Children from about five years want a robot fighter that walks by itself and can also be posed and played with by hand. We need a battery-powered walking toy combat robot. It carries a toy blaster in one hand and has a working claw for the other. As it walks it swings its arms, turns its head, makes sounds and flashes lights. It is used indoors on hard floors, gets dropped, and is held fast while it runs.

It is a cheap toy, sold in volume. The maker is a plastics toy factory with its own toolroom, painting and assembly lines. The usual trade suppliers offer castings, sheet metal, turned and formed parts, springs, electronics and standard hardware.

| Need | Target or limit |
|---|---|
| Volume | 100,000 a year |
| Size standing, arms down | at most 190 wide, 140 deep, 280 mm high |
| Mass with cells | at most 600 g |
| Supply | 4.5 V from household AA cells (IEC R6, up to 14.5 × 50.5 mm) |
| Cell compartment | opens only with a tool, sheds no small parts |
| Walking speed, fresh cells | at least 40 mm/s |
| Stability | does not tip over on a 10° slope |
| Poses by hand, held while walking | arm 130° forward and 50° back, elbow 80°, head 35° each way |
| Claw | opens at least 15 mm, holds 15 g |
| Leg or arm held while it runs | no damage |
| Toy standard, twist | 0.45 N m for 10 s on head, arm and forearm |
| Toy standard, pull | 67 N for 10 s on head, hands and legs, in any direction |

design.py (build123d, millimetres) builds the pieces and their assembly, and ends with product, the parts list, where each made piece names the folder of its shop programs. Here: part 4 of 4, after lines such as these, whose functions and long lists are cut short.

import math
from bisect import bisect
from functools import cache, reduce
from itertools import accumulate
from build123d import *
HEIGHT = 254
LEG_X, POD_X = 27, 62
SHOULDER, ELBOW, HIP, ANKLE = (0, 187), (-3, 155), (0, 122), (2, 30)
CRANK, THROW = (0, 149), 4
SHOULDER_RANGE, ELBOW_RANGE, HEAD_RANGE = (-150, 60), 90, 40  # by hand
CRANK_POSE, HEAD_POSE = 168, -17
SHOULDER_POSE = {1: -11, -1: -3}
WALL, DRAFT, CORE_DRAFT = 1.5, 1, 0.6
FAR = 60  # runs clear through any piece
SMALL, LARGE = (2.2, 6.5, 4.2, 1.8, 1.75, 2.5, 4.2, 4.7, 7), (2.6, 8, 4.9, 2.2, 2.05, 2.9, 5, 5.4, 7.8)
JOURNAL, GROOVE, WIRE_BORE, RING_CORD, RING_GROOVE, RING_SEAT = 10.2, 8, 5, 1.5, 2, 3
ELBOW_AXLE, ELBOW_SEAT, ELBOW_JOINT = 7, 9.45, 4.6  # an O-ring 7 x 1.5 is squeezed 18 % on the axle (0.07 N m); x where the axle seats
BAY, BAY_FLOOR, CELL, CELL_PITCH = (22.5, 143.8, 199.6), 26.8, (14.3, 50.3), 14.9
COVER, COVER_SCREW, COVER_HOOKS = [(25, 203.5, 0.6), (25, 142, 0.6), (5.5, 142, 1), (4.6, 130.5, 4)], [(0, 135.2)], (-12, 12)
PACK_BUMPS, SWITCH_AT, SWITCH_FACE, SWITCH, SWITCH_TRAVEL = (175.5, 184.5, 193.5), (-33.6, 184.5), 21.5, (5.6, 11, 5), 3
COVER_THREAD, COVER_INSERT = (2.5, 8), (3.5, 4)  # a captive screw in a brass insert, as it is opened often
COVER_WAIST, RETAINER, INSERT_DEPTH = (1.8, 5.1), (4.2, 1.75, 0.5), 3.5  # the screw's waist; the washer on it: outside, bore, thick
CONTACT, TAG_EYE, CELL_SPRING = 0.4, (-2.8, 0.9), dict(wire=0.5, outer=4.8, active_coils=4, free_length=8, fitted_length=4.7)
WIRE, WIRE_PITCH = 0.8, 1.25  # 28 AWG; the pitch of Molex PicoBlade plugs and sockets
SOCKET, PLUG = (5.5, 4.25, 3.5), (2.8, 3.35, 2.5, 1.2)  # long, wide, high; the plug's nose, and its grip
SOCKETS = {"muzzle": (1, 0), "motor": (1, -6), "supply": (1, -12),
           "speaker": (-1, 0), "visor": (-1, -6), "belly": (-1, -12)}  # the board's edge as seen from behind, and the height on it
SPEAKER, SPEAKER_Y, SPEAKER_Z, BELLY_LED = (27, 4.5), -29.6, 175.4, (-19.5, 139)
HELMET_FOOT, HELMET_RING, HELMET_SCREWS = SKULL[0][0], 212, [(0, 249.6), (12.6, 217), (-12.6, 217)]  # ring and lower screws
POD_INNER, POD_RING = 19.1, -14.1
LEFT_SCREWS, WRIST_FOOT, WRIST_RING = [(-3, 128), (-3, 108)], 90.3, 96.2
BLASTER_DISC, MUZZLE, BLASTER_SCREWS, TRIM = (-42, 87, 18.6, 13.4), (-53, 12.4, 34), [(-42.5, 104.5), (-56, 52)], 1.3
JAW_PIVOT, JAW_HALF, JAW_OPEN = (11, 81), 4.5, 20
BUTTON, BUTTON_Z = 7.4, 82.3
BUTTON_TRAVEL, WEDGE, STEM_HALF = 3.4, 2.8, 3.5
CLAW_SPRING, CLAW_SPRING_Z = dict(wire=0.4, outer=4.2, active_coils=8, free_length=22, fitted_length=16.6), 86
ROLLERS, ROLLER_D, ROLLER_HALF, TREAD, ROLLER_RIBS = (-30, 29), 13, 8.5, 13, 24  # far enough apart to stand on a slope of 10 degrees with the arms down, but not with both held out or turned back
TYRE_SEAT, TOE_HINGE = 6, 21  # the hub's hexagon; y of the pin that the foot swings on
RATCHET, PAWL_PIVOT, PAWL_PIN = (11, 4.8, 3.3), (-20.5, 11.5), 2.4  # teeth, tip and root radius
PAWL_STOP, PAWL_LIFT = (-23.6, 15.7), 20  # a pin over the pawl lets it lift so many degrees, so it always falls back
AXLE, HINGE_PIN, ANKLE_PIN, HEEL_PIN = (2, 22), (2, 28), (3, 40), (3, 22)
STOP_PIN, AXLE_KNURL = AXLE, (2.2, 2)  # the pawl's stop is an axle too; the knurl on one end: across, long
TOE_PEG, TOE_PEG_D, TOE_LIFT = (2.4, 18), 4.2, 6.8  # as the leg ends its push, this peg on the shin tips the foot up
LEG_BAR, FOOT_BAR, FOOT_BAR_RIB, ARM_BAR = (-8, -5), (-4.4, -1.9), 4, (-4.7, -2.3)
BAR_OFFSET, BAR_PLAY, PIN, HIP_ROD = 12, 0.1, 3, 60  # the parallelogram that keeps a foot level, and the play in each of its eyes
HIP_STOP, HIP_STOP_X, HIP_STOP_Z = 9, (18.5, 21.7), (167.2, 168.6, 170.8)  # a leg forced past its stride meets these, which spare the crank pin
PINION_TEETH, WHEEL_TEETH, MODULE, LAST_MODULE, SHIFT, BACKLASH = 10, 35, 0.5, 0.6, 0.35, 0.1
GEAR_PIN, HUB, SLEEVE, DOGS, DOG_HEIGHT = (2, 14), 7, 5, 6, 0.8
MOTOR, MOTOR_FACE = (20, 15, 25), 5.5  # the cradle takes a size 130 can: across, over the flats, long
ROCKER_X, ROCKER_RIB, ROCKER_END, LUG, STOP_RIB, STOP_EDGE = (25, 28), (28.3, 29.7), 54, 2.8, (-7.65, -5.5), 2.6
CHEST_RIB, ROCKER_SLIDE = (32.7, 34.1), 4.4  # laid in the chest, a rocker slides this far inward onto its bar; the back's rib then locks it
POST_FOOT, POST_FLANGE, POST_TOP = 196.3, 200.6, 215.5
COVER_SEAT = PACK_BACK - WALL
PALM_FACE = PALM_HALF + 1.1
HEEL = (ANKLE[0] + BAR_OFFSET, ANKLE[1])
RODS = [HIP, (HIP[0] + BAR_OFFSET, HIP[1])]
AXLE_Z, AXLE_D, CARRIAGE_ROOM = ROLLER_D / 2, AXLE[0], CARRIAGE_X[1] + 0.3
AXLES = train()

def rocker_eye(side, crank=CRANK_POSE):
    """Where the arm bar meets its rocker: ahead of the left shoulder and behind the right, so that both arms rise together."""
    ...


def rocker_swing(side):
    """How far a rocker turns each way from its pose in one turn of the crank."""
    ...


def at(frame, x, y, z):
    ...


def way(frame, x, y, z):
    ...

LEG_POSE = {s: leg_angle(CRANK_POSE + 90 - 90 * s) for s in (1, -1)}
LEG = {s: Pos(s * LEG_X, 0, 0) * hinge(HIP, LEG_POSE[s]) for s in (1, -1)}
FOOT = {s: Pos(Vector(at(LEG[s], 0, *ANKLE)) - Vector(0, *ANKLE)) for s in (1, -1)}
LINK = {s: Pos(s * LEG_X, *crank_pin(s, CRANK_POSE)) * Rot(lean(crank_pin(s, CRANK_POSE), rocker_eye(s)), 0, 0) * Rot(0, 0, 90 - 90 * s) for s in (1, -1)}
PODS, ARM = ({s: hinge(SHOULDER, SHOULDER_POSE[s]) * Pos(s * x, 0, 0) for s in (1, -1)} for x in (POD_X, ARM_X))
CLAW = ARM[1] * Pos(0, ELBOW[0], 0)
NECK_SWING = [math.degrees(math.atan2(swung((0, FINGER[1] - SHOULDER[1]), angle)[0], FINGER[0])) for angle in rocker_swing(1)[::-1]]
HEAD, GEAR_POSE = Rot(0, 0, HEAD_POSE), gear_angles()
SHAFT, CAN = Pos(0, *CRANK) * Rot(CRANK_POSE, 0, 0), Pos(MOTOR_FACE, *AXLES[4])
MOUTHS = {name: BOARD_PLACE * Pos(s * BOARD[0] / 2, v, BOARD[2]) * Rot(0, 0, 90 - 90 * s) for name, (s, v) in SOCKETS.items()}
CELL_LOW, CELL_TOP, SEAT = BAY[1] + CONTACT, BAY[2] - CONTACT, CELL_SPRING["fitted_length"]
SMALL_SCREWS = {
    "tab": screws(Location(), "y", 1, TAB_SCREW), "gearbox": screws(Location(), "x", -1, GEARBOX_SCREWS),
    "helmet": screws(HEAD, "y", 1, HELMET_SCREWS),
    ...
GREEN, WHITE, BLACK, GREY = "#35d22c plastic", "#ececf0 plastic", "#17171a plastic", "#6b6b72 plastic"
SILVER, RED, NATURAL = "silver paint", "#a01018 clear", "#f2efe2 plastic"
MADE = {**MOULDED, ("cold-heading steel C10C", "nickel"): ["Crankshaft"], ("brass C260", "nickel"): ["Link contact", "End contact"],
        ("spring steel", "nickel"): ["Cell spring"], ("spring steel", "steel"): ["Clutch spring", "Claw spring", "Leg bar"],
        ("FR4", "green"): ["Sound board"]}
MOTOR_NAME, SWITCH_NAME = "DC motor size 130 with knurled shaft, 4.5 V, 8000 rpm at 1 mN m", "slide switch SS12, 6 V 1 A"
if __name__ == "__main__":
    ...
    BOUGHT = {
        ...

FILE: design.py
        "Cover screw": {"bought": "captive pan head screw M{} x {} with waisted shank".format(*COVER_THREAD), "finish": "zinc steel", "material": "steel",
                        "grams": 0.4, "threads": [{"male": True, "d": COVER_THREAD[0], "pitch": 0.45, "from": [0, 0, -COVER_WAIST[1]],
                                                   "to": [0, 0, -COVER_THREAD[1]]}]},
        "Retaining washer": {"bought": f"nylon retaining washer for M{COVER_THREAD[0]} captive screws", "finish": NATURAL, "material": "PA6",
                             "grams": 0.01, "flexible": True},
        "Crank screw": {"bought": f"flange-head tapping screw {SMALL[0]} x {SMALL[1]}", "finish": "zinc steel", "material": "steel", "grams": 0.35,
                        "threads": [{"male": True, "d": SMALL[0], "pitch": -0.8, "from": [0, 0, 0], "to": [0, 0, -SMALL[1]]}]},
        "Cover insert": {"bought": f"INSERT M{COVER_THREAD[0]}x{COVER_INSERT[1]}"},
        "Socket": {"bought": "Molex PicoBlade 53048-0210 socket, 2 pins, 1 A", "finish": NATURAL, "material": "PA6", "grams": 0.1},
        "Plug": {"bought": "Molex PicoBlade 51021-0200 plug, 2 pins, 1 A", "finish": NATURAL, "material": "PA6", "grams": 0.05},
        **{name: {"bought": f"ISO2338 {d}x{length}"}
           for name, (d, length) in {"Gear pin": GEAR_PIN, "Ankle pin": ANKLE_PIN, "Heel pin": HEEL_PIN,
                                     "Hinge pin": HINGE_PIN}.items()},
        **{name: {"bought": "knurled toy axle {} x {}, one end knurled to {} over {} mm".format(*AXLE, *AXLE_KNURL), "finish": "nickel",
                  "material": "steel", "grams": 0.54} for name in ("Axle", "Pawl stop")},
        "Hip rod": {"bought": f"hard-drawn steel rod {PIN} x {HIP_ROD}, EN 10270-1 SM wire, ends chamfered", "finish": "steel", "material": "steel",
                    "grams": 3.3},
        "Elbow ring": {"bought": f"ORING {ELBOW_AXLE}x{RING_CORD}"},
        "Friction ring": {"bought": f"ORING {GROOVE}x{RING_CORD}"}, "Belly LED": {"bought": "LED 3", "finish": RED},
        "Visor LED": {"bought": "LED 5", "finish": RED},
        "Muzzle LED": {"bought": "red lamp, leaded LED of 8 mm, 2 V 20 mA", "finish": "#d0202a plastic", "material": "acrylic", "grams": 0.7},
        "Motor": {"bought": MOTOR_NAME, "finish": "zinc steel", "material": "steel", "grams": 16},
        "Motor shaft": {"bought": MOTOR_NAME, "finish": "steel", "material": "steel", "grams": 1},
        "Capacitor": {"bought": "ceramic disc capacitor 100 nF 50 V", "finish": "#d9772a plastic", "material": "ceramic", "grams": 0.2},
        "Switch": {"bought": SWITCH_NAME, "finish": "nickel", "material": "steel", "grams": 0.6},
        "Switch knob": {"bought": SWITCH_NAME, "finish": "#d8401c plastic", "material": "PA6", "grams": 0.1},
        "Speaker": {"bought": "speaker 27 mm, 8 ohm 0.5 W", "finish": BLACK, "material": "ABS", "grams": 5}}
    PIECES = {**{name: {"folder": name.lower().replace(" ", "_"), "material": material, "finish": finish}
                 for (material, finish), names in MADE.items() for name in names}, **BOUGHT}
    for name in ("Link contact", "End contact"):
        PIECES[name]["set"] = True  # the lugs are folded after fitting


    numbers = iter(range(1, 100))
    SCREW = {key: [f"Screw-{next(numbers)}" for _ in places] for key, places in SMALL_SCREWS.items()}
    X, Y, Z = [1, 0, 0], [0, 1, 0], [0, 0, 1]
    HANDS = [("left", "Left", 1, 1), ("right", "Right", -1, 2)]  # name, title, side, number of its shared copies
    GEARS = [("crank", "Output gear-1"), ("last gear", "Last gear-1"), ("second gear", "Stepped gear-2"), ("first gear", "Stepped gear-1"),
             ("rotor", "Pinion-1")]

    def joint(name, on, moves, place, axis, span=None, **more):
        return {"name": name, "type": "hinge", "on": on, "moves": moves, "at": place, "axis": axis,
                **({"range": [round(a, 1) for a in span]} if span else {}), **more}

    def put(copies, side=None, travel=40, **more):
        copies = [copies] if isinstance(copies, str) else copies
        return {"put": copies, **({"from": side, "travel": travel} if side else {}), **more}

    def group(name, *steps):
        return {"group": name, "steps": list(steps)}

    def back(side):
        return [-c for c in side]

    bodies = {"frame": [], "crank": ["Output gear-1", "Clutch-1", "Clutch spring-1", "Crankshaft-1", "Left crank wheel-1", "Right crank wheel-1",
                                     "Crank screw-1", "Crank screw-2"],
              **{name: [copy] for name, copy in GEARS[1:4]}, "rotor": ["Motor shaft-1", "Pinion-1"], "switch": ["Switch knob-1"],
              "neck": ["Neck post-1", "Visor LED-1", "Friction ring-3"],
              "head": ["Helmet front-1", "Helmet back-1", "Visor-1", "Mouth guard-1", *SCREW["helmet"]],
              "left forearm": ["Left outer forearm-1", "Left inner forearm-1", "Elbow ring-1", *SCREW["left forearm"]],
              "right forearm": ["Right outer forearm-1", "Right inner forearm-1", "Arm shield-1", "Outer blaster half-1", "Inner blaster half-1",
                                "Outer blaster cowl-1", "Inner blaster cowl-1", "Muzzle LED-1", "Elbow ring-2",
                                *SCREW["right forearm"], *SCREW["blaster"]],
              "claw": ["Claw front-1", "Claw back-1", "Friction ring-4", *SCREW["palm"]], "outer jaw": ["Outer jaw-1"], "inner jaw": ["Inner jaw-1"],
              "button": ["Claw button-1"]}
    # Hip rods, heel and hinge pins are light push fits for fitting only; in use they lie between end stops.
    # A raised toe uncovers the front axle and the pawl's stop: axles and stops go knurl first into the first plate, and that holds them.
    # Glue is solvent cement between mouldings, and hot melt round speaker, switch and LEDs.
    joins = [*([a, "Chest-1", "glue"] for a in ("Chest band-1", "Chest oval-1", "Belly shell-1", "Speaker-1")),
             *([a, "Belly shell-1", "glue"] for a in ("Bezel-1", "Belly lens-1")),
             *([a, "Helmet front-1", "glue"] for a in ("Visor-1", "Mouth guard-1")), ["Arm shield-1", "Right outer forearm-1", "glue"],
             ["Neck guard-1", "Collar-1", "glue"],
             *([f"{n} blaster cowl-1", f"{n} blaster half-1", "glue"] for n in ("Outer", "Inner")),
             ["Clutch-1", "Crankshaft-1", "press"],
             *(join for k in range(1, len(SOCKETS) + 1) for join in ([f"Socket-{k}", "Sound board-1", "solder"], [f"Plug-{k}", f"Socket-{k}", "press"])),
             ["Cover insert-1", "Back shell-1", "press"], ["Retaining washer-1", "Cover screw-1", "press"],
             *([f"{n} contact-{k}", "Back shell-1", "stake"] for n in ("Link", "End") for k in (1, 2)),
             ["Pinion-1", "Motor shaft-1", "press"], ["Belly LED-1", "Belly lens-1", "glue"], ["Visor LED-1", "Neck post-1", "glue"],
             ["Switch-1", "Back shell-1", "glue"], ["Capacitor-1", "Motor-1", "solder"],
             *([f"Cell spring-{k + 1}", contact, "solder"] for k, contact in enumerate(("Link contact-1", "Link contact-2", "End contact-2")))]
    joints = [joint(name, "frame", name, [0, *place], X) for (name, _), place in zip(GEARS, AXLES)]
    couples = [{"follows": fast, "drive": slow, "ratio": -WHEEL_TEETH / PINION_TEETH, "between": [pinion, wheel]}
               for (slow, wheel), (fast, pinion) in zip(GEARS, GEARS[1:])]
    loops, followers, stops, limb_steps = [], [], [], []
    for n, N, s, k in HANDS:
        out, rollers = [s, 0, 0], list(zip(("front", "rear"), (2 * k - 1, 2 * k), ROLLERS))
        plates = [f"Carriage plate-{2 * k - 1}", f"Carriage plate-{2 * k}"]
        pins = [f"Axle-{2 * k - 1}", f"Axle-{2 * k}", f"Hinge pin-{k}", f"Heel pin-{k}", f"Pawl stop-{k}"]
        bodies |= {f"{n} leg": [f"Leg bar-{k}", f"Ankle pin-{k}",
                                *(f"{N} {half} {part}-1" for half in ("outer", "inner") for part in ("thigh", "shin", "knee guard")),
                                *SCREW[f"{n} thigh"], *SCREW[f"{n} shin"], *SCREW[f"{n} guard"]],
                   f"{n} foot bar": [f"Foot bar-{k}"], f"{n} arm bar": [f"Arm bar-{k}"], f"{n} pawl": [f"Pawl-{k}"],
                   f"{n} carriage": plates + pins, f"{n} foot": [f"{N} foot-1", f"{N} sole-1", *SCREW[f"{n} sole"]],
                   **{f"{n} {end} roller": [f"Roller-{i}", f"Tyre-{i}"]
                      for end, i, _ in rollers}, f"{n} rocker": [f"{N} rocker-1", f"Friction ring-{k}"],
                   f"{n} arm": [f"{N} pod front-1", f"{N} pod back-1", f"Badge-{k}", f"Upper arm post half-{k}", f"Upper arm screw half-{k}",
                                *SCREW[f"{n} pod"], *SCREW[f"{n} elbow"]]}
        joins += [[f"Badge-{k}", f"{N} pod front-1", "glue"], [f"{N} crank wheel-1", "Crankshaft-1", "press"],
                  *([f"Hip rod-{i}", f"{N} gearbox half-1", "press"] for i in (1, 2)),
                  *([pin, side, "press"] for pin in pins for side in plates), *([f"Tyre-{i}", f"Roller-{i}", "press"] for _, i, _ in rollers),
                  *([f"{N} {half} knee guard-1", f"{N} {half} shin-1", "glue"] for half in ("outer", "inner"))]
        # Walking, the hands stay ahead of the calves. Turned back by hand, an arm passes its calf with the elbow bent, as the hands hang inside
        # the calves' width
        hip, (raised, lowered) = (-HIP_STOP - LEG_POSE[s], HIP_STOP - LEG_POSE[s]), rocker_swing(s)
        joints += [joint(f"{n} hip", "frame", f"{n} leg", at(LEG[s], 0, *HIP), X, hip),
                   joint(f"{n} ankle", f"{n} leg", f"{n} carriage", at(LEG[s], 0, *ANKLE), X, (-hip[1], -hip[0])),
                   joint(f"{n} heel", f"{n} carriage", f"{n} foot bar", at(FOOT[s], 0, *HEEL), X, hip),
                   joint(f"{n} toe", f"{n} carriage", f"{n} foot", at(FOOT[s], 0, TOE_HINGE, AXLE_Z), X, (-TOE_LIFT, 0)),
                   *(joint(f"{n} {end} roller", f"{n} carriage", f"{n} {end} roller", at(FOOT[s], 0, y, AXLE_Z), X) for end, _, y in rollers),
                   joint(f"{n} pawl", f"{n} carriage", f"{n} pawl", at(FOOT[s], 0, *PAWL_PIVOT), X, (-PAWL_LIFT, 3)),
                   joint(f"{n} arm bar", "crank", f"{n} arm bar", at(LINK[s], sum(ARM_BAR) / 2, 0, 0), X),
                   joint(f"{n} arm swing", "frame", f"{n} rocker", [s * sum(CHEST_RIB) / 2, *SHOULDER], X, (raised - 0.3, lowered + 0.3)),
                   joint(f"{n} shoulder", f"{n} rocker", f"{n} arm", at(PODS[s], s * POD_RING, *SHOULDER), X,
                         [a - SHOULDER_POSE[s] for a in SHOULDER_RANGE], after={f"{n} elbow": -ELBOW_RANGE},
                         holds_by=[f"Friction ring-{k}", f"{N} pod front-1"]),
                   joint(f"{n} elbow", f"{n} arm", f"{n} forearm", at(ARM[s], 0, *ELBOW), X, (-ELBOW_RANGE, 0),
                         holds_by=[f"Elbow ring-{k}", f"Upper arm screw half-{k}"])]
        bar_x = s * (LEG_X + sum(LEG_BAR) / 2)
        loops += [{"between": [f"{n} leg", "crank"], "type": "slot", "at": at(SHAFT, bar_x, 0, s * THROW), "axis": X, "along": way(LEG[s], *Z)},
                  {"between": [f"{n} arm bar", f"{n} rocker"], "at": [s * sum(ROCKER_X) / 2, *rocker_eye(s)], "axis": X},
                  {"between": [f"{n} foot bar", "frame"], "at": [s * (LEG_X + sum(FOOT_BAR) / 2), *RODS[1]], "axis": X}]
        followers += [{"joint": f"{n} toe", "between": [f"{N} foot-1", f"{N} outer shin-1"], "toward": 1},
                      {"joint": f"{n} pawl", "between": [f"Pawl-{k}", f"Roller-{2 * k - 1}"], "toward": 1}]
        stops += [{"joint": f"{n} toe", "at": 0, "between": [f"{N} foot-1", plates[0]]},
                  {"joint": f"{n} pawl", "at": -PAWL_LIFT, "between": [f"Pawl-{k}", f"Pawl stop-{k}"]},
                  *({"joint": f"{n} hip", "at": round(end, 1), "between": [f"Leg bar-{k}", shell]} for end, shell in zip(hip, ("Back shell-1", "Chest-1"))),
                  *({"joint": f"{n} shoulder", "at": end - SHOULDER_POSE[s], "between": [f"{N} pod front-1", f"{N} rocker-1"]}
                    for end in SHOULDER_RANGE),
                  *({"joint": f"{n} elbow", "at": end, "between": [f"{N} {'outer' if s > 0 else 'inner'} forearm-1", f"Upper arm post half-{k}"]}
                    for end in (-ELBOW_RANGE, 0))]
        limb_steps += [*(group(f"roller {i}", put(f"Roller-{i}"), put(f"Tyre-{i}", back(X), 20)) for _, i, _ in rollers),
                       group(f"{n} carriage", put(plates[0]), put(pins, X, 30), *(put(f"@roller {i}", X, 30) for _, i, _ in rollers),
                             put(f"Pawl-{k}", X, 30), put(f"Foot bar-{k}", X, 30), put(plates[1], X, 10)),
                       group(f"{n} foot", put(f"{N} sole-1"), put(f"@{n} carriage", Z, 15), put(f"{N} foot-1", Z, 130),
                             put(SCREW[f"{n} sole"], back(Z), 15), put(f"Ankle pin-{k}", out, 45)),
                       group(f"{n} leg", put(f"{N} inner shin-1"), put(f"{N} inner thigh-1", out), put(f"Leg bar-{k}", out),
                             put(f"@{n} foot", out, 60), put(f"{N} outer thigh-1", out), put(f"{N} outer shin-1", out),
                             put(SCREW[f"{n} thigh"] + SCREW[f"{n} shin"], back(out))),
                       group(f"{n} knee guard", put(f"{N} outer knee guard-1"), put(f"{N} inner knee guard-1", back(out)),
                             put(SCREW[f"{n} guard"], back(out)))]
    joints += [joint("neck", "frame", "neck", [0, 0, POST_FLANGE], Z, (NECK_SWING[0] - 1, NECK_SWING[1] + 1)),
               joint("head", "neck", "head", [0, 0, HELMET_RING], Z, [s * HEAD_RANGE - HEAD_POSE for s in (-1, 1)],
                     holds_by=["Friction ring-3", "Helmet front-1"]),
               joint("wrist", "left forearm", "claw", at(CLAW, 0, 0, WRIST_RING), way(CLAW, *Z),
                     holds_by=["Friction ring-4", "Left outer forearm-1"]),
               *(joint(f"{n} jaw", "claw", f"{n} jaw", at(CLAW, s * JAW_PIVOT[0], 0, JAW_PIVOT[1]), way(CLAW, 0, -s, 0), (0, JAW_OPEN))
                 for n, s in (("outer", 1), ("inner", -1))),
               {"name": "claw button", "type": "slide", "on": "claw", "moves": "button", "at": at(CLAW, 0, -PALM_FACE, BUTTON_Z),
                "axis": way(CLAW, *Y), "range": [0, BUTTON_TRAVEL]},
               {"name": "switch", "type": "slide", "on": "frame", "moves": "switch", "at": [SWITCH_AT[0], SWITCH_FACE, SWITCH_AT[1]], "axis": Z,
                "range": [0, SWITCH_TRAVEL], "holds_by": ["Switch knob-1", "Switch-1"]}]
    followers += [{"joint": "neck", "between": ["Neck post-1", "Left rocker-1"], "pushed": True},
                  *({"joint": f"{n.lower()} jaw", "between": [f"{n} jaw-1", "Claw button-1"], "toward": -1} for n in ("Outer", "Inner"))]
    stops += [*({"joint": "head", "at": s * HEAD_RANGE - HEAD_POSE, "between": ["Helmet back-1", "Neck guard-1"]} for s in (-1, 1)),
              *({"joint": f"{n.lower()} jaw", "at": 0, "between": [f"{n} jaw-1", "Claw button-1"]} for n in ("Outer", "Inner")),
              {"joint": "claw button", "at": 0, "between": ["Claw button-1", "Claw front-1"]},
              {"joint": "claw button", "at": BUTTON_TRAVEL, "between": ["Claw button-1", "Claw back-1"]},
              *({"joint": "switch", "at": end, "between": ["Switch knob-1", "Switch-1"]} for end in (0, SWITCH_TRAVEL))]

    def arm_steps(n, N, s, k):
        front = way(ARM[s], 0, -1, 0)
        return [group(f"{n} lower arm", put(f"Upper arm screw half-{k}"), put(f"@{n} forearm", X), put(f"Upper arm post half-{k}", X),
                      put(SCREW[f"{n} elbow"], back(X), 25),
                      *[put("Arm shield-1", back(X), 15)] * (s < 0)),
                group(f"{n} rocker", put(f"{N} rocker-1"), put(f"Friction ring-{k}", [s, 0, 0], 12)),
                group(f"{n} arm", put(f"{N} pod front-1"), put(f"Badge-{k}", front, 10),
                      put([f"@{n} rocker", f"@{n} lower arm"], back(front)),  # the hub lies in the upper arm's notch
                      put(f"{N} pod back-1", back(front)), put(SCREW[f"{n} pod"], back(front)))]

    palm_back, head_back = way(CLAW, *Y), way(HEAD, *Y)
    order = [
        group("motor", put(["Motor-1", "Motor shaft-1"]), put("Pinion-1", X, 10), put("Capacitor-1", back(X), 10)),
        *limb_steps,
        group("claw", put("Claw front-1"), put("Claw button-1", palm_back, 25), put("Outer jaw-1", palm_back, 20), put("Inner jaw-1", palm_back, 20),
              put("Claw spring-1", palm_back, 15),
              put("Claw back-1", palm_back, 20), put(SCREW["palm"], palm_back, 15), put("Friction ring-4", way(CLAW, *Z), 10)),
        group("left forearm", put("Left outer forearm-1"), put("@claw", back(X), 45), put("Elbow ring-1", back(X), 10),
              put("Left inner forearm-1", back(X), 45), put(SCREW["left forearm"], back(X))),
        group("blaster", put("Outer blaster half-1"), put("Muzzle LED-1", X, 15), put("Inner blaster half-1", X, 20), put(SCREW["blaster"], X, 25),
              put("Outer blaster cowl-1", back(X), 20), put("Inner blaster cowl-1", X, 20)),
        group("right forearm", put("Right outer forearm-1"), put("@blaster", X), put("Elbow ring-2", X, 10), put("Right inner forearm-1", X),
              put(SCREW["right forearm"], X)),
        *(step for hand in HANDS for step in arm_steps(*hand)),
        group("neck", put("Neck post-1"), put("Visor LED-1", Z, 10), put("Collar-1", Z, 40), put("Friction ring-3", Z, 15)),
        group("head", put("Helmet front-1"), put("Visor-1", back(head_back), 15), put("Mouth guard-1", back(head_back), 15),
              put("@neck", head_back, 60), put("Helmet back-1", head_back, 40), put(SCREW["helmet"], head_back, 40),
              put("Neck guard-1", Y, 25)),
        *(group(f"contact {k + 1}", put(contact), put(f"Cell spring-{k + 1}", side, 10))
          for k, (contact, side) in enumerate((("Link contact-1", Z), ("Link contact-2", back(Z)), ("End contact-2", Z)))),
        group("back", put("Back shell-1"), put("Cover insert-1", Y, 10), put(["Switch-1", "Switch knob-1"], back(Y), 30),
              *(put(f"@contact {k}", Y, 25) for k in (1, 2, 3)), put("End contact-1", Y, 25)),
        group("board", put("Sound board-1"), put([f"Socket-{k + 1}" for k in range(len(SOCKETS))], Y, 10)),
        group("belly", put("Belly shell-1"), put("Bezel-1", back(Y), 15), put("Belly lens-1", Y), put("Belly LED-1", Y)),
        group("front", put("Chest-1"), put("Chest band-1", back(Y), 35), put("Chest oval-1", back(Y), 15), put("Speaker-1", Y), put("@belly", Y, 45)),
        group("drive", put("Right gearbox half-1"), put([f"Gear pin-{k}" for k in (1, 2, 3)], X, 25), put("Right crank wheel-1", back(X), 20),
              put("Crankshaft-1", X), put("Clutch spring-1", X, 30), put("Output gear-1", X, 30), put("Clutch-1", X, 30),
              put("Last gear-1", X, 25), put("@motor", X, 45), put("Stepped gear-2", X, 25), put("Stepped gear-1", X, 25), put("@board", X, 20),
              put("Left gearbox half-1", X, 25), put(SCREW["gearbox"], back(X), 25), put("Left crank wheel-1", X, 25),
              put(["Hip rod-1", "Hip rod-2"], X, 60),
              *(put(copy, [s, 0, 0], 60) for n, _, s, k in HANDS for copy in (f"@{n} leg", f"Arm bar-{k}", f"Crank screw-{k}"))),
        # The front shell lies face down as the nest: each group rests in its own seats there, and the leads are plugged in before the back goes on
        put("@front"), put("@head", Y, 70), put("@drive", Y, 80),
        *(put(f"@{n} arm", path=[[s * ROCKER_SLIDE, 0, 0], [0, 20 if s > 0 else 8, 0], [s * FAR, 0, 0]]) for n, _, s, _ in HANDS),
        *(put(f"Plug-{k + 1}", path=[way(place, 4, 0, 0), [0, 30, 0]]) for k, place in enumerate(MOUTHS.values())), put("@back", Y, 60),
        put([f"Torso screw-{k}" for k in (1, 2, 3)] + SCREW["tab"], Y), *(put(f"@{n} knee guard", way(LEG[s], 0, -1, 0), 45) for n, _, s, _ in HANDS),
        *(put(f"Cell-{k}", Y, 25) for k in (1, 2, 3)), put("Retaining washer-1", Y, 10),
        put("Battery cover-1", [0, 0.6, -0.8], 15, turn={"at": [0, COVER_SEAT, COVER[0][1]], "axis": X, "angle": 20}), put("Cover screw-1", Y, 15)]

    def lead(colour, stations):
        """A wire through stations (body, point); it passes each along the line between its neighbours."""
        points = [Vector(p) for _, p in stations]
        ways = [((points[min(k + 1, len(points) - 1)] - p).normalized() if k < len(points) - 1 else Vector()) + ((p - points[k - 1]).normalized() if k else Vector()) for k, p in enumerate(points)]
        return {"d": WIRE, "finish": f"{colour} plastic",
                "through": [[body, [round(c, 2) for c in p], [round(c, 3) for c in w.normalized()]]
                            for (body, _), p, w in zip(stations, points, ways)]}

    def fixed(*points):
        return [("frame", p) for p in points]

    def twin(name, colour, stations, ends):
        """Two leads side by side from their plug, which part for their terminals."""
        stations = [*fixed(*(at(MOUTHS[name], PLUG[3] + out, 0, SOCKET[2] / 2) for out in (0, 0.8))), *stations]
        points, across, sides = [Vector(p) for _, p in stations], Vector(0, 0, 1 if name == "muzzle" else -1), []
        for k in range(len(points)):
            along = (points[min(k + 1, len(points) - 1)] - points[max(k - 1, 0)]).normalized()
            across = (across - along * across.dot(along)).normalized()
            sides.append(across * (WIRE_PITCH / 2 if k < 2 else 0.55 * WIRE))
        return [lead(shade, [*((body, p + side * pole) for (body, _), p, side in zip(stations, points, sides)), *ends(pole)])
                for pole, shade in ((1, colour), (-1, "black"))]

    def on(body, frame, *points):
        return [(body, at(frame, *p)) for p in points]

    (switch_x, switch_z), pins_y, tag_y, (motor_y, motor_z) = SWITCH_AT, SWITCH_FACE - WALL - SWITCH[2] - 2.5, BAY_FLOOR + TAG_EYE[0], AXLES[4]
    to_switch = [(-22.2, 21.4, 163.4), (-24.8, 15.4, 165), (-30.4, 11.4, 170), (switch_x - 1.6, 8, 179), (switch_x - 1.6, 8, switch_z + 0.5),
                 (switch_x - 0.3, 10.6, switch_z + 2.8), (switch_x, pins_y, switch_z + 3)]
    to_minus = [(-17, 23.4, 163.6), (-13, 23, 167.6), (9, 23, 167), (16, 23, 161), (16.6, 22, 150), (CELL_PITCH, 20.6, BAY[1] + 2.6),
                (CELL_PITCH, tag_y - 1.5, BAY[1] + CONTACT)]
    cables = [
        lead("red", fixed((-CELL_PITCH, tag_y - 1.5, CELL_TOP), (-CELL_PITCH, 20.6, CELL_TOP - 2.4), (-15.6, 23.6, 189), (-16.4, 24.4, 171),
                          (-18.6, 24, 165.8), (-22.8, 22.4, 165.2), (-24.6, 16, 166.4), (-30, 12.6, 171.4), (switch_x, 9.2, 179.5),
                          (switch_x, 9.6, switch_z - 0.8), (switch_x, pins_y, switch_z))),
        # A loop behind the board lets the back shell lie 70 mm aside while the supply is plugged in
        *twin("supply", "red", fixed((-15.6, 20.4, 146.4), (-14, 23, 148), (-9, 23, 149.6), (7, 23, 151), (11.6, 23, 155), (7, 23, 159), (-12, 23, 160.4)),
              lambda pole: fixed(*(to_switch if pole > 0 else to_minus))),
        *twin("motor", "red", fixed((-16, 18, 154.6), (-16.6, 17.6, 162), (-15.4, 15.6, 168), (-13.8, 12.4, 170), (-13.8, 8, 170), (-15.6, 4.4, 171.8),
                                    (-21.4, 2, 172.4)),
              lambda pole: fixed((-22.6, motor_y + 2 + pole * 3.4, 175), (-23, motor_y + pole * 7.8, motor_z - 3.6),
                                 (-21.8, motor_y + pole * 7.8, motor_z - 0.6), (MOTOR_FACE - MOTOR[2], motor_y + pole * 7.6, motor_z))),
        *twin("speaker", "yellow", fixed((15, 18, 160.6), (14.6, 17, 168), (13.8, 15, 172.4), (13.8, 12, 173.2), (13.8, 7, 173.2), (13.8, -5.6, 175),
                                         (13.8, -11.6, 173.2), (13.8, -17, 173.2), (11, -22, 174.6)),
              lambda pole: fixed((9.5, SPEAKER_Y + 2.5, SPEAKER_Z + 2 * pole))),
        *twin("belly", "blue", fixed((16.4, 17.4, 148), (17.2, 16, 156), (16.6, 15.6, 170), (14.6, 15, 176.6), (13.8, 12, 178), (13.8, 7, 178),
                                     (13.8, -8, 178), (13.8, -15, 178), (11.6, -20, 178), (7.4, -21.4, 174), (7, -22, 162), (6, -21.5, 150),
                                     (2.4, -16.2, 143)),
              lambda pole: fixed((1.2 * pole, BELLY_LED[0] + 5, BELLY_LED[1]))),
        *twin("visor", "green", [*fixed((16, 19.4, 154), (16.4, 20.2, 162), (15, 20, 176), (8, 17, 188), (4.6, 14.6, 193.4), (2.6, 9, 194), (0.4, 3, 193.8)),
                                 *on("neck", Location(), (0, 0, 195.8), (0, 0, 199), (0, 0, 206))],
              lambda pole: on("neck", Location(), (-1.2 * pole, 0, POST_TOP - 5))),
        *twin("muzzle", "orange", [*fixed((-15, 19, 160.6), (-14.4, 19.6, 170), (-14, 17.6, 184), (-14.6, 13, 192.6), (-17.6, 6, 194.4), (-21.6, 1.6, 193.6),
                                          (-22.8, 0.4, 189.6)),
                                   *on("right rocker", Location(), (-25.4, 0, 187.2), (-30, 0, 187), (-46, 0, 187), (-55, 0, 187)),
                                   *on("right arm", ARM[-1], (3.2, 0, 185), (5.2, 0, 179.6), (6.4, 1, 175), (5.6, 3, 171), (2.6, 4.6, 168),
                                       (0.4, 4.2, 165.6)),
                                   *on("right forearm", ARM[-1], (0, -0.6, 164.8), (0, 0.9, 160.8), (0, 3, 158.5), (0, 3.9, 155), (0, 3.2, 151), (0, 1.5, 146),
                                       (0, -3, 134), (0, -10.6, 104), (0, -14.4, 94), (0, -17, 88.5), (0, -24, 86.2), (0, -42, 83), (0, -50, 68),
                                       (0, -49.4, 53))],
              lambda pole: on("right forearm", ARM[-1], (1.2 * pole, MUZZLE[0], MUZZLE[2] + 11.5)))]

    step = round(4 * (HIP[1] - ANKLE[1]) * THROW / (CRANK[1] - HIP[1]))  # mm that it walks in one turn of the crank
    product = {
        "name": "Walking warrior robot toy", "yearly": 100000, "pieces": PIECES, "bodies": bodies, "joins": joins, "joints": joints, "stops": stops,
        "loops": loops, "couples": couples, "followers": followers,
        "springs": [{"copy": "Claw spring-1",
                     **{end: [jaw, at(CLAW, s * CLAW_SPRING["fitted_length"] / 2, 0, CLAW_SPRING_Z)]
                        for end, jaw, s in (("from", "inner jaw", -1), ("to", "outer jaw", 1))}}],
        # 1 mN m at 8000 rpm through 150 to 1 at 70 %; the clutch sets the peak. Walking takes 0.03 N m, and raising both arms held out 0.02 more
        "drives": [{"joint": "crank", "by": ["Motor-1", "Motor shaft-1"], "rated": 0.1, "peak": 0.15, "speed": 320}],
        "tools": [{"on": "Outer jaw-1", "at": at(CLAW, 0, 0, 54), "payload_kg": 0.015}],
        "rolls": {"along": back(Y), "wheels": [[f"{n} {end} roller", f"Tyre-{2 * k - i}"] for n, _, _, k in HANDS
                                               for end, i in (("front", 1), ("rear", 0))]},
        # One rail: three AA cells, 4.5 V, 1 A at stall; the bay's ribs keep a reversed cell out of the circuit. Plus runs through the slide
        # switch, the only stop, to the board's resettable 1.1 A fuse; minus runs straight to the board. Behind them, each on its own pair of
        # leads and plug: the motor (0.25 A walking, with flyback diode and its own resettable fuse, which holds 0.35 A and trips at 0.75),
        # the speaker (0.24 A and 0.45 W at most, through 10 ohm and a transistor) and three LEDs (13 mA each, through 120 ohm from the voice
        # chip, which a diode keeps from the motor's dips).
        "cables": cables,
        "order": order,
        "show": [{"move": {"switch": SWITCH_TRAVEL}, "light": True, "seconds": 0.5},
                 {"move": {"crank": 720, "roll": 2 * step}, "seconds": 2.3, "steady": True},
                 {"move": {"right shoulder": -45, "right elbow": -40, "left elbow": -80, "head": 15}, "seconds": 1.2},
                 {"move": {"claw button": BUTTON_TRAVEL, "wrist": 90}, "seconds": 0.8},
                 {"move": {"crank": 1080, "roll": 3 * step, "claw button": 0}, "seconds": 1.2, "steady": True}],
        "spec": {"size": [168, 122, HEIGHT], "grams": 485, "volts": 4.5,
                 "loads": [*({"joint": name, "newton_metres": 0.45} for name in ("head", "right shoulder", "right elbow")),
                           {"on": "Helmet front-1", "newtons": 67, "way": Z}, {"on": "Claw front-1", "newtons": 67, "way": back(Z)},
                           {"on": "Right outer forearm-1", "newtons": 67, "way": back(Z)},
                           {"on": "Left outer shin-1", "newtons": 67, "way": back(Z)}]}}
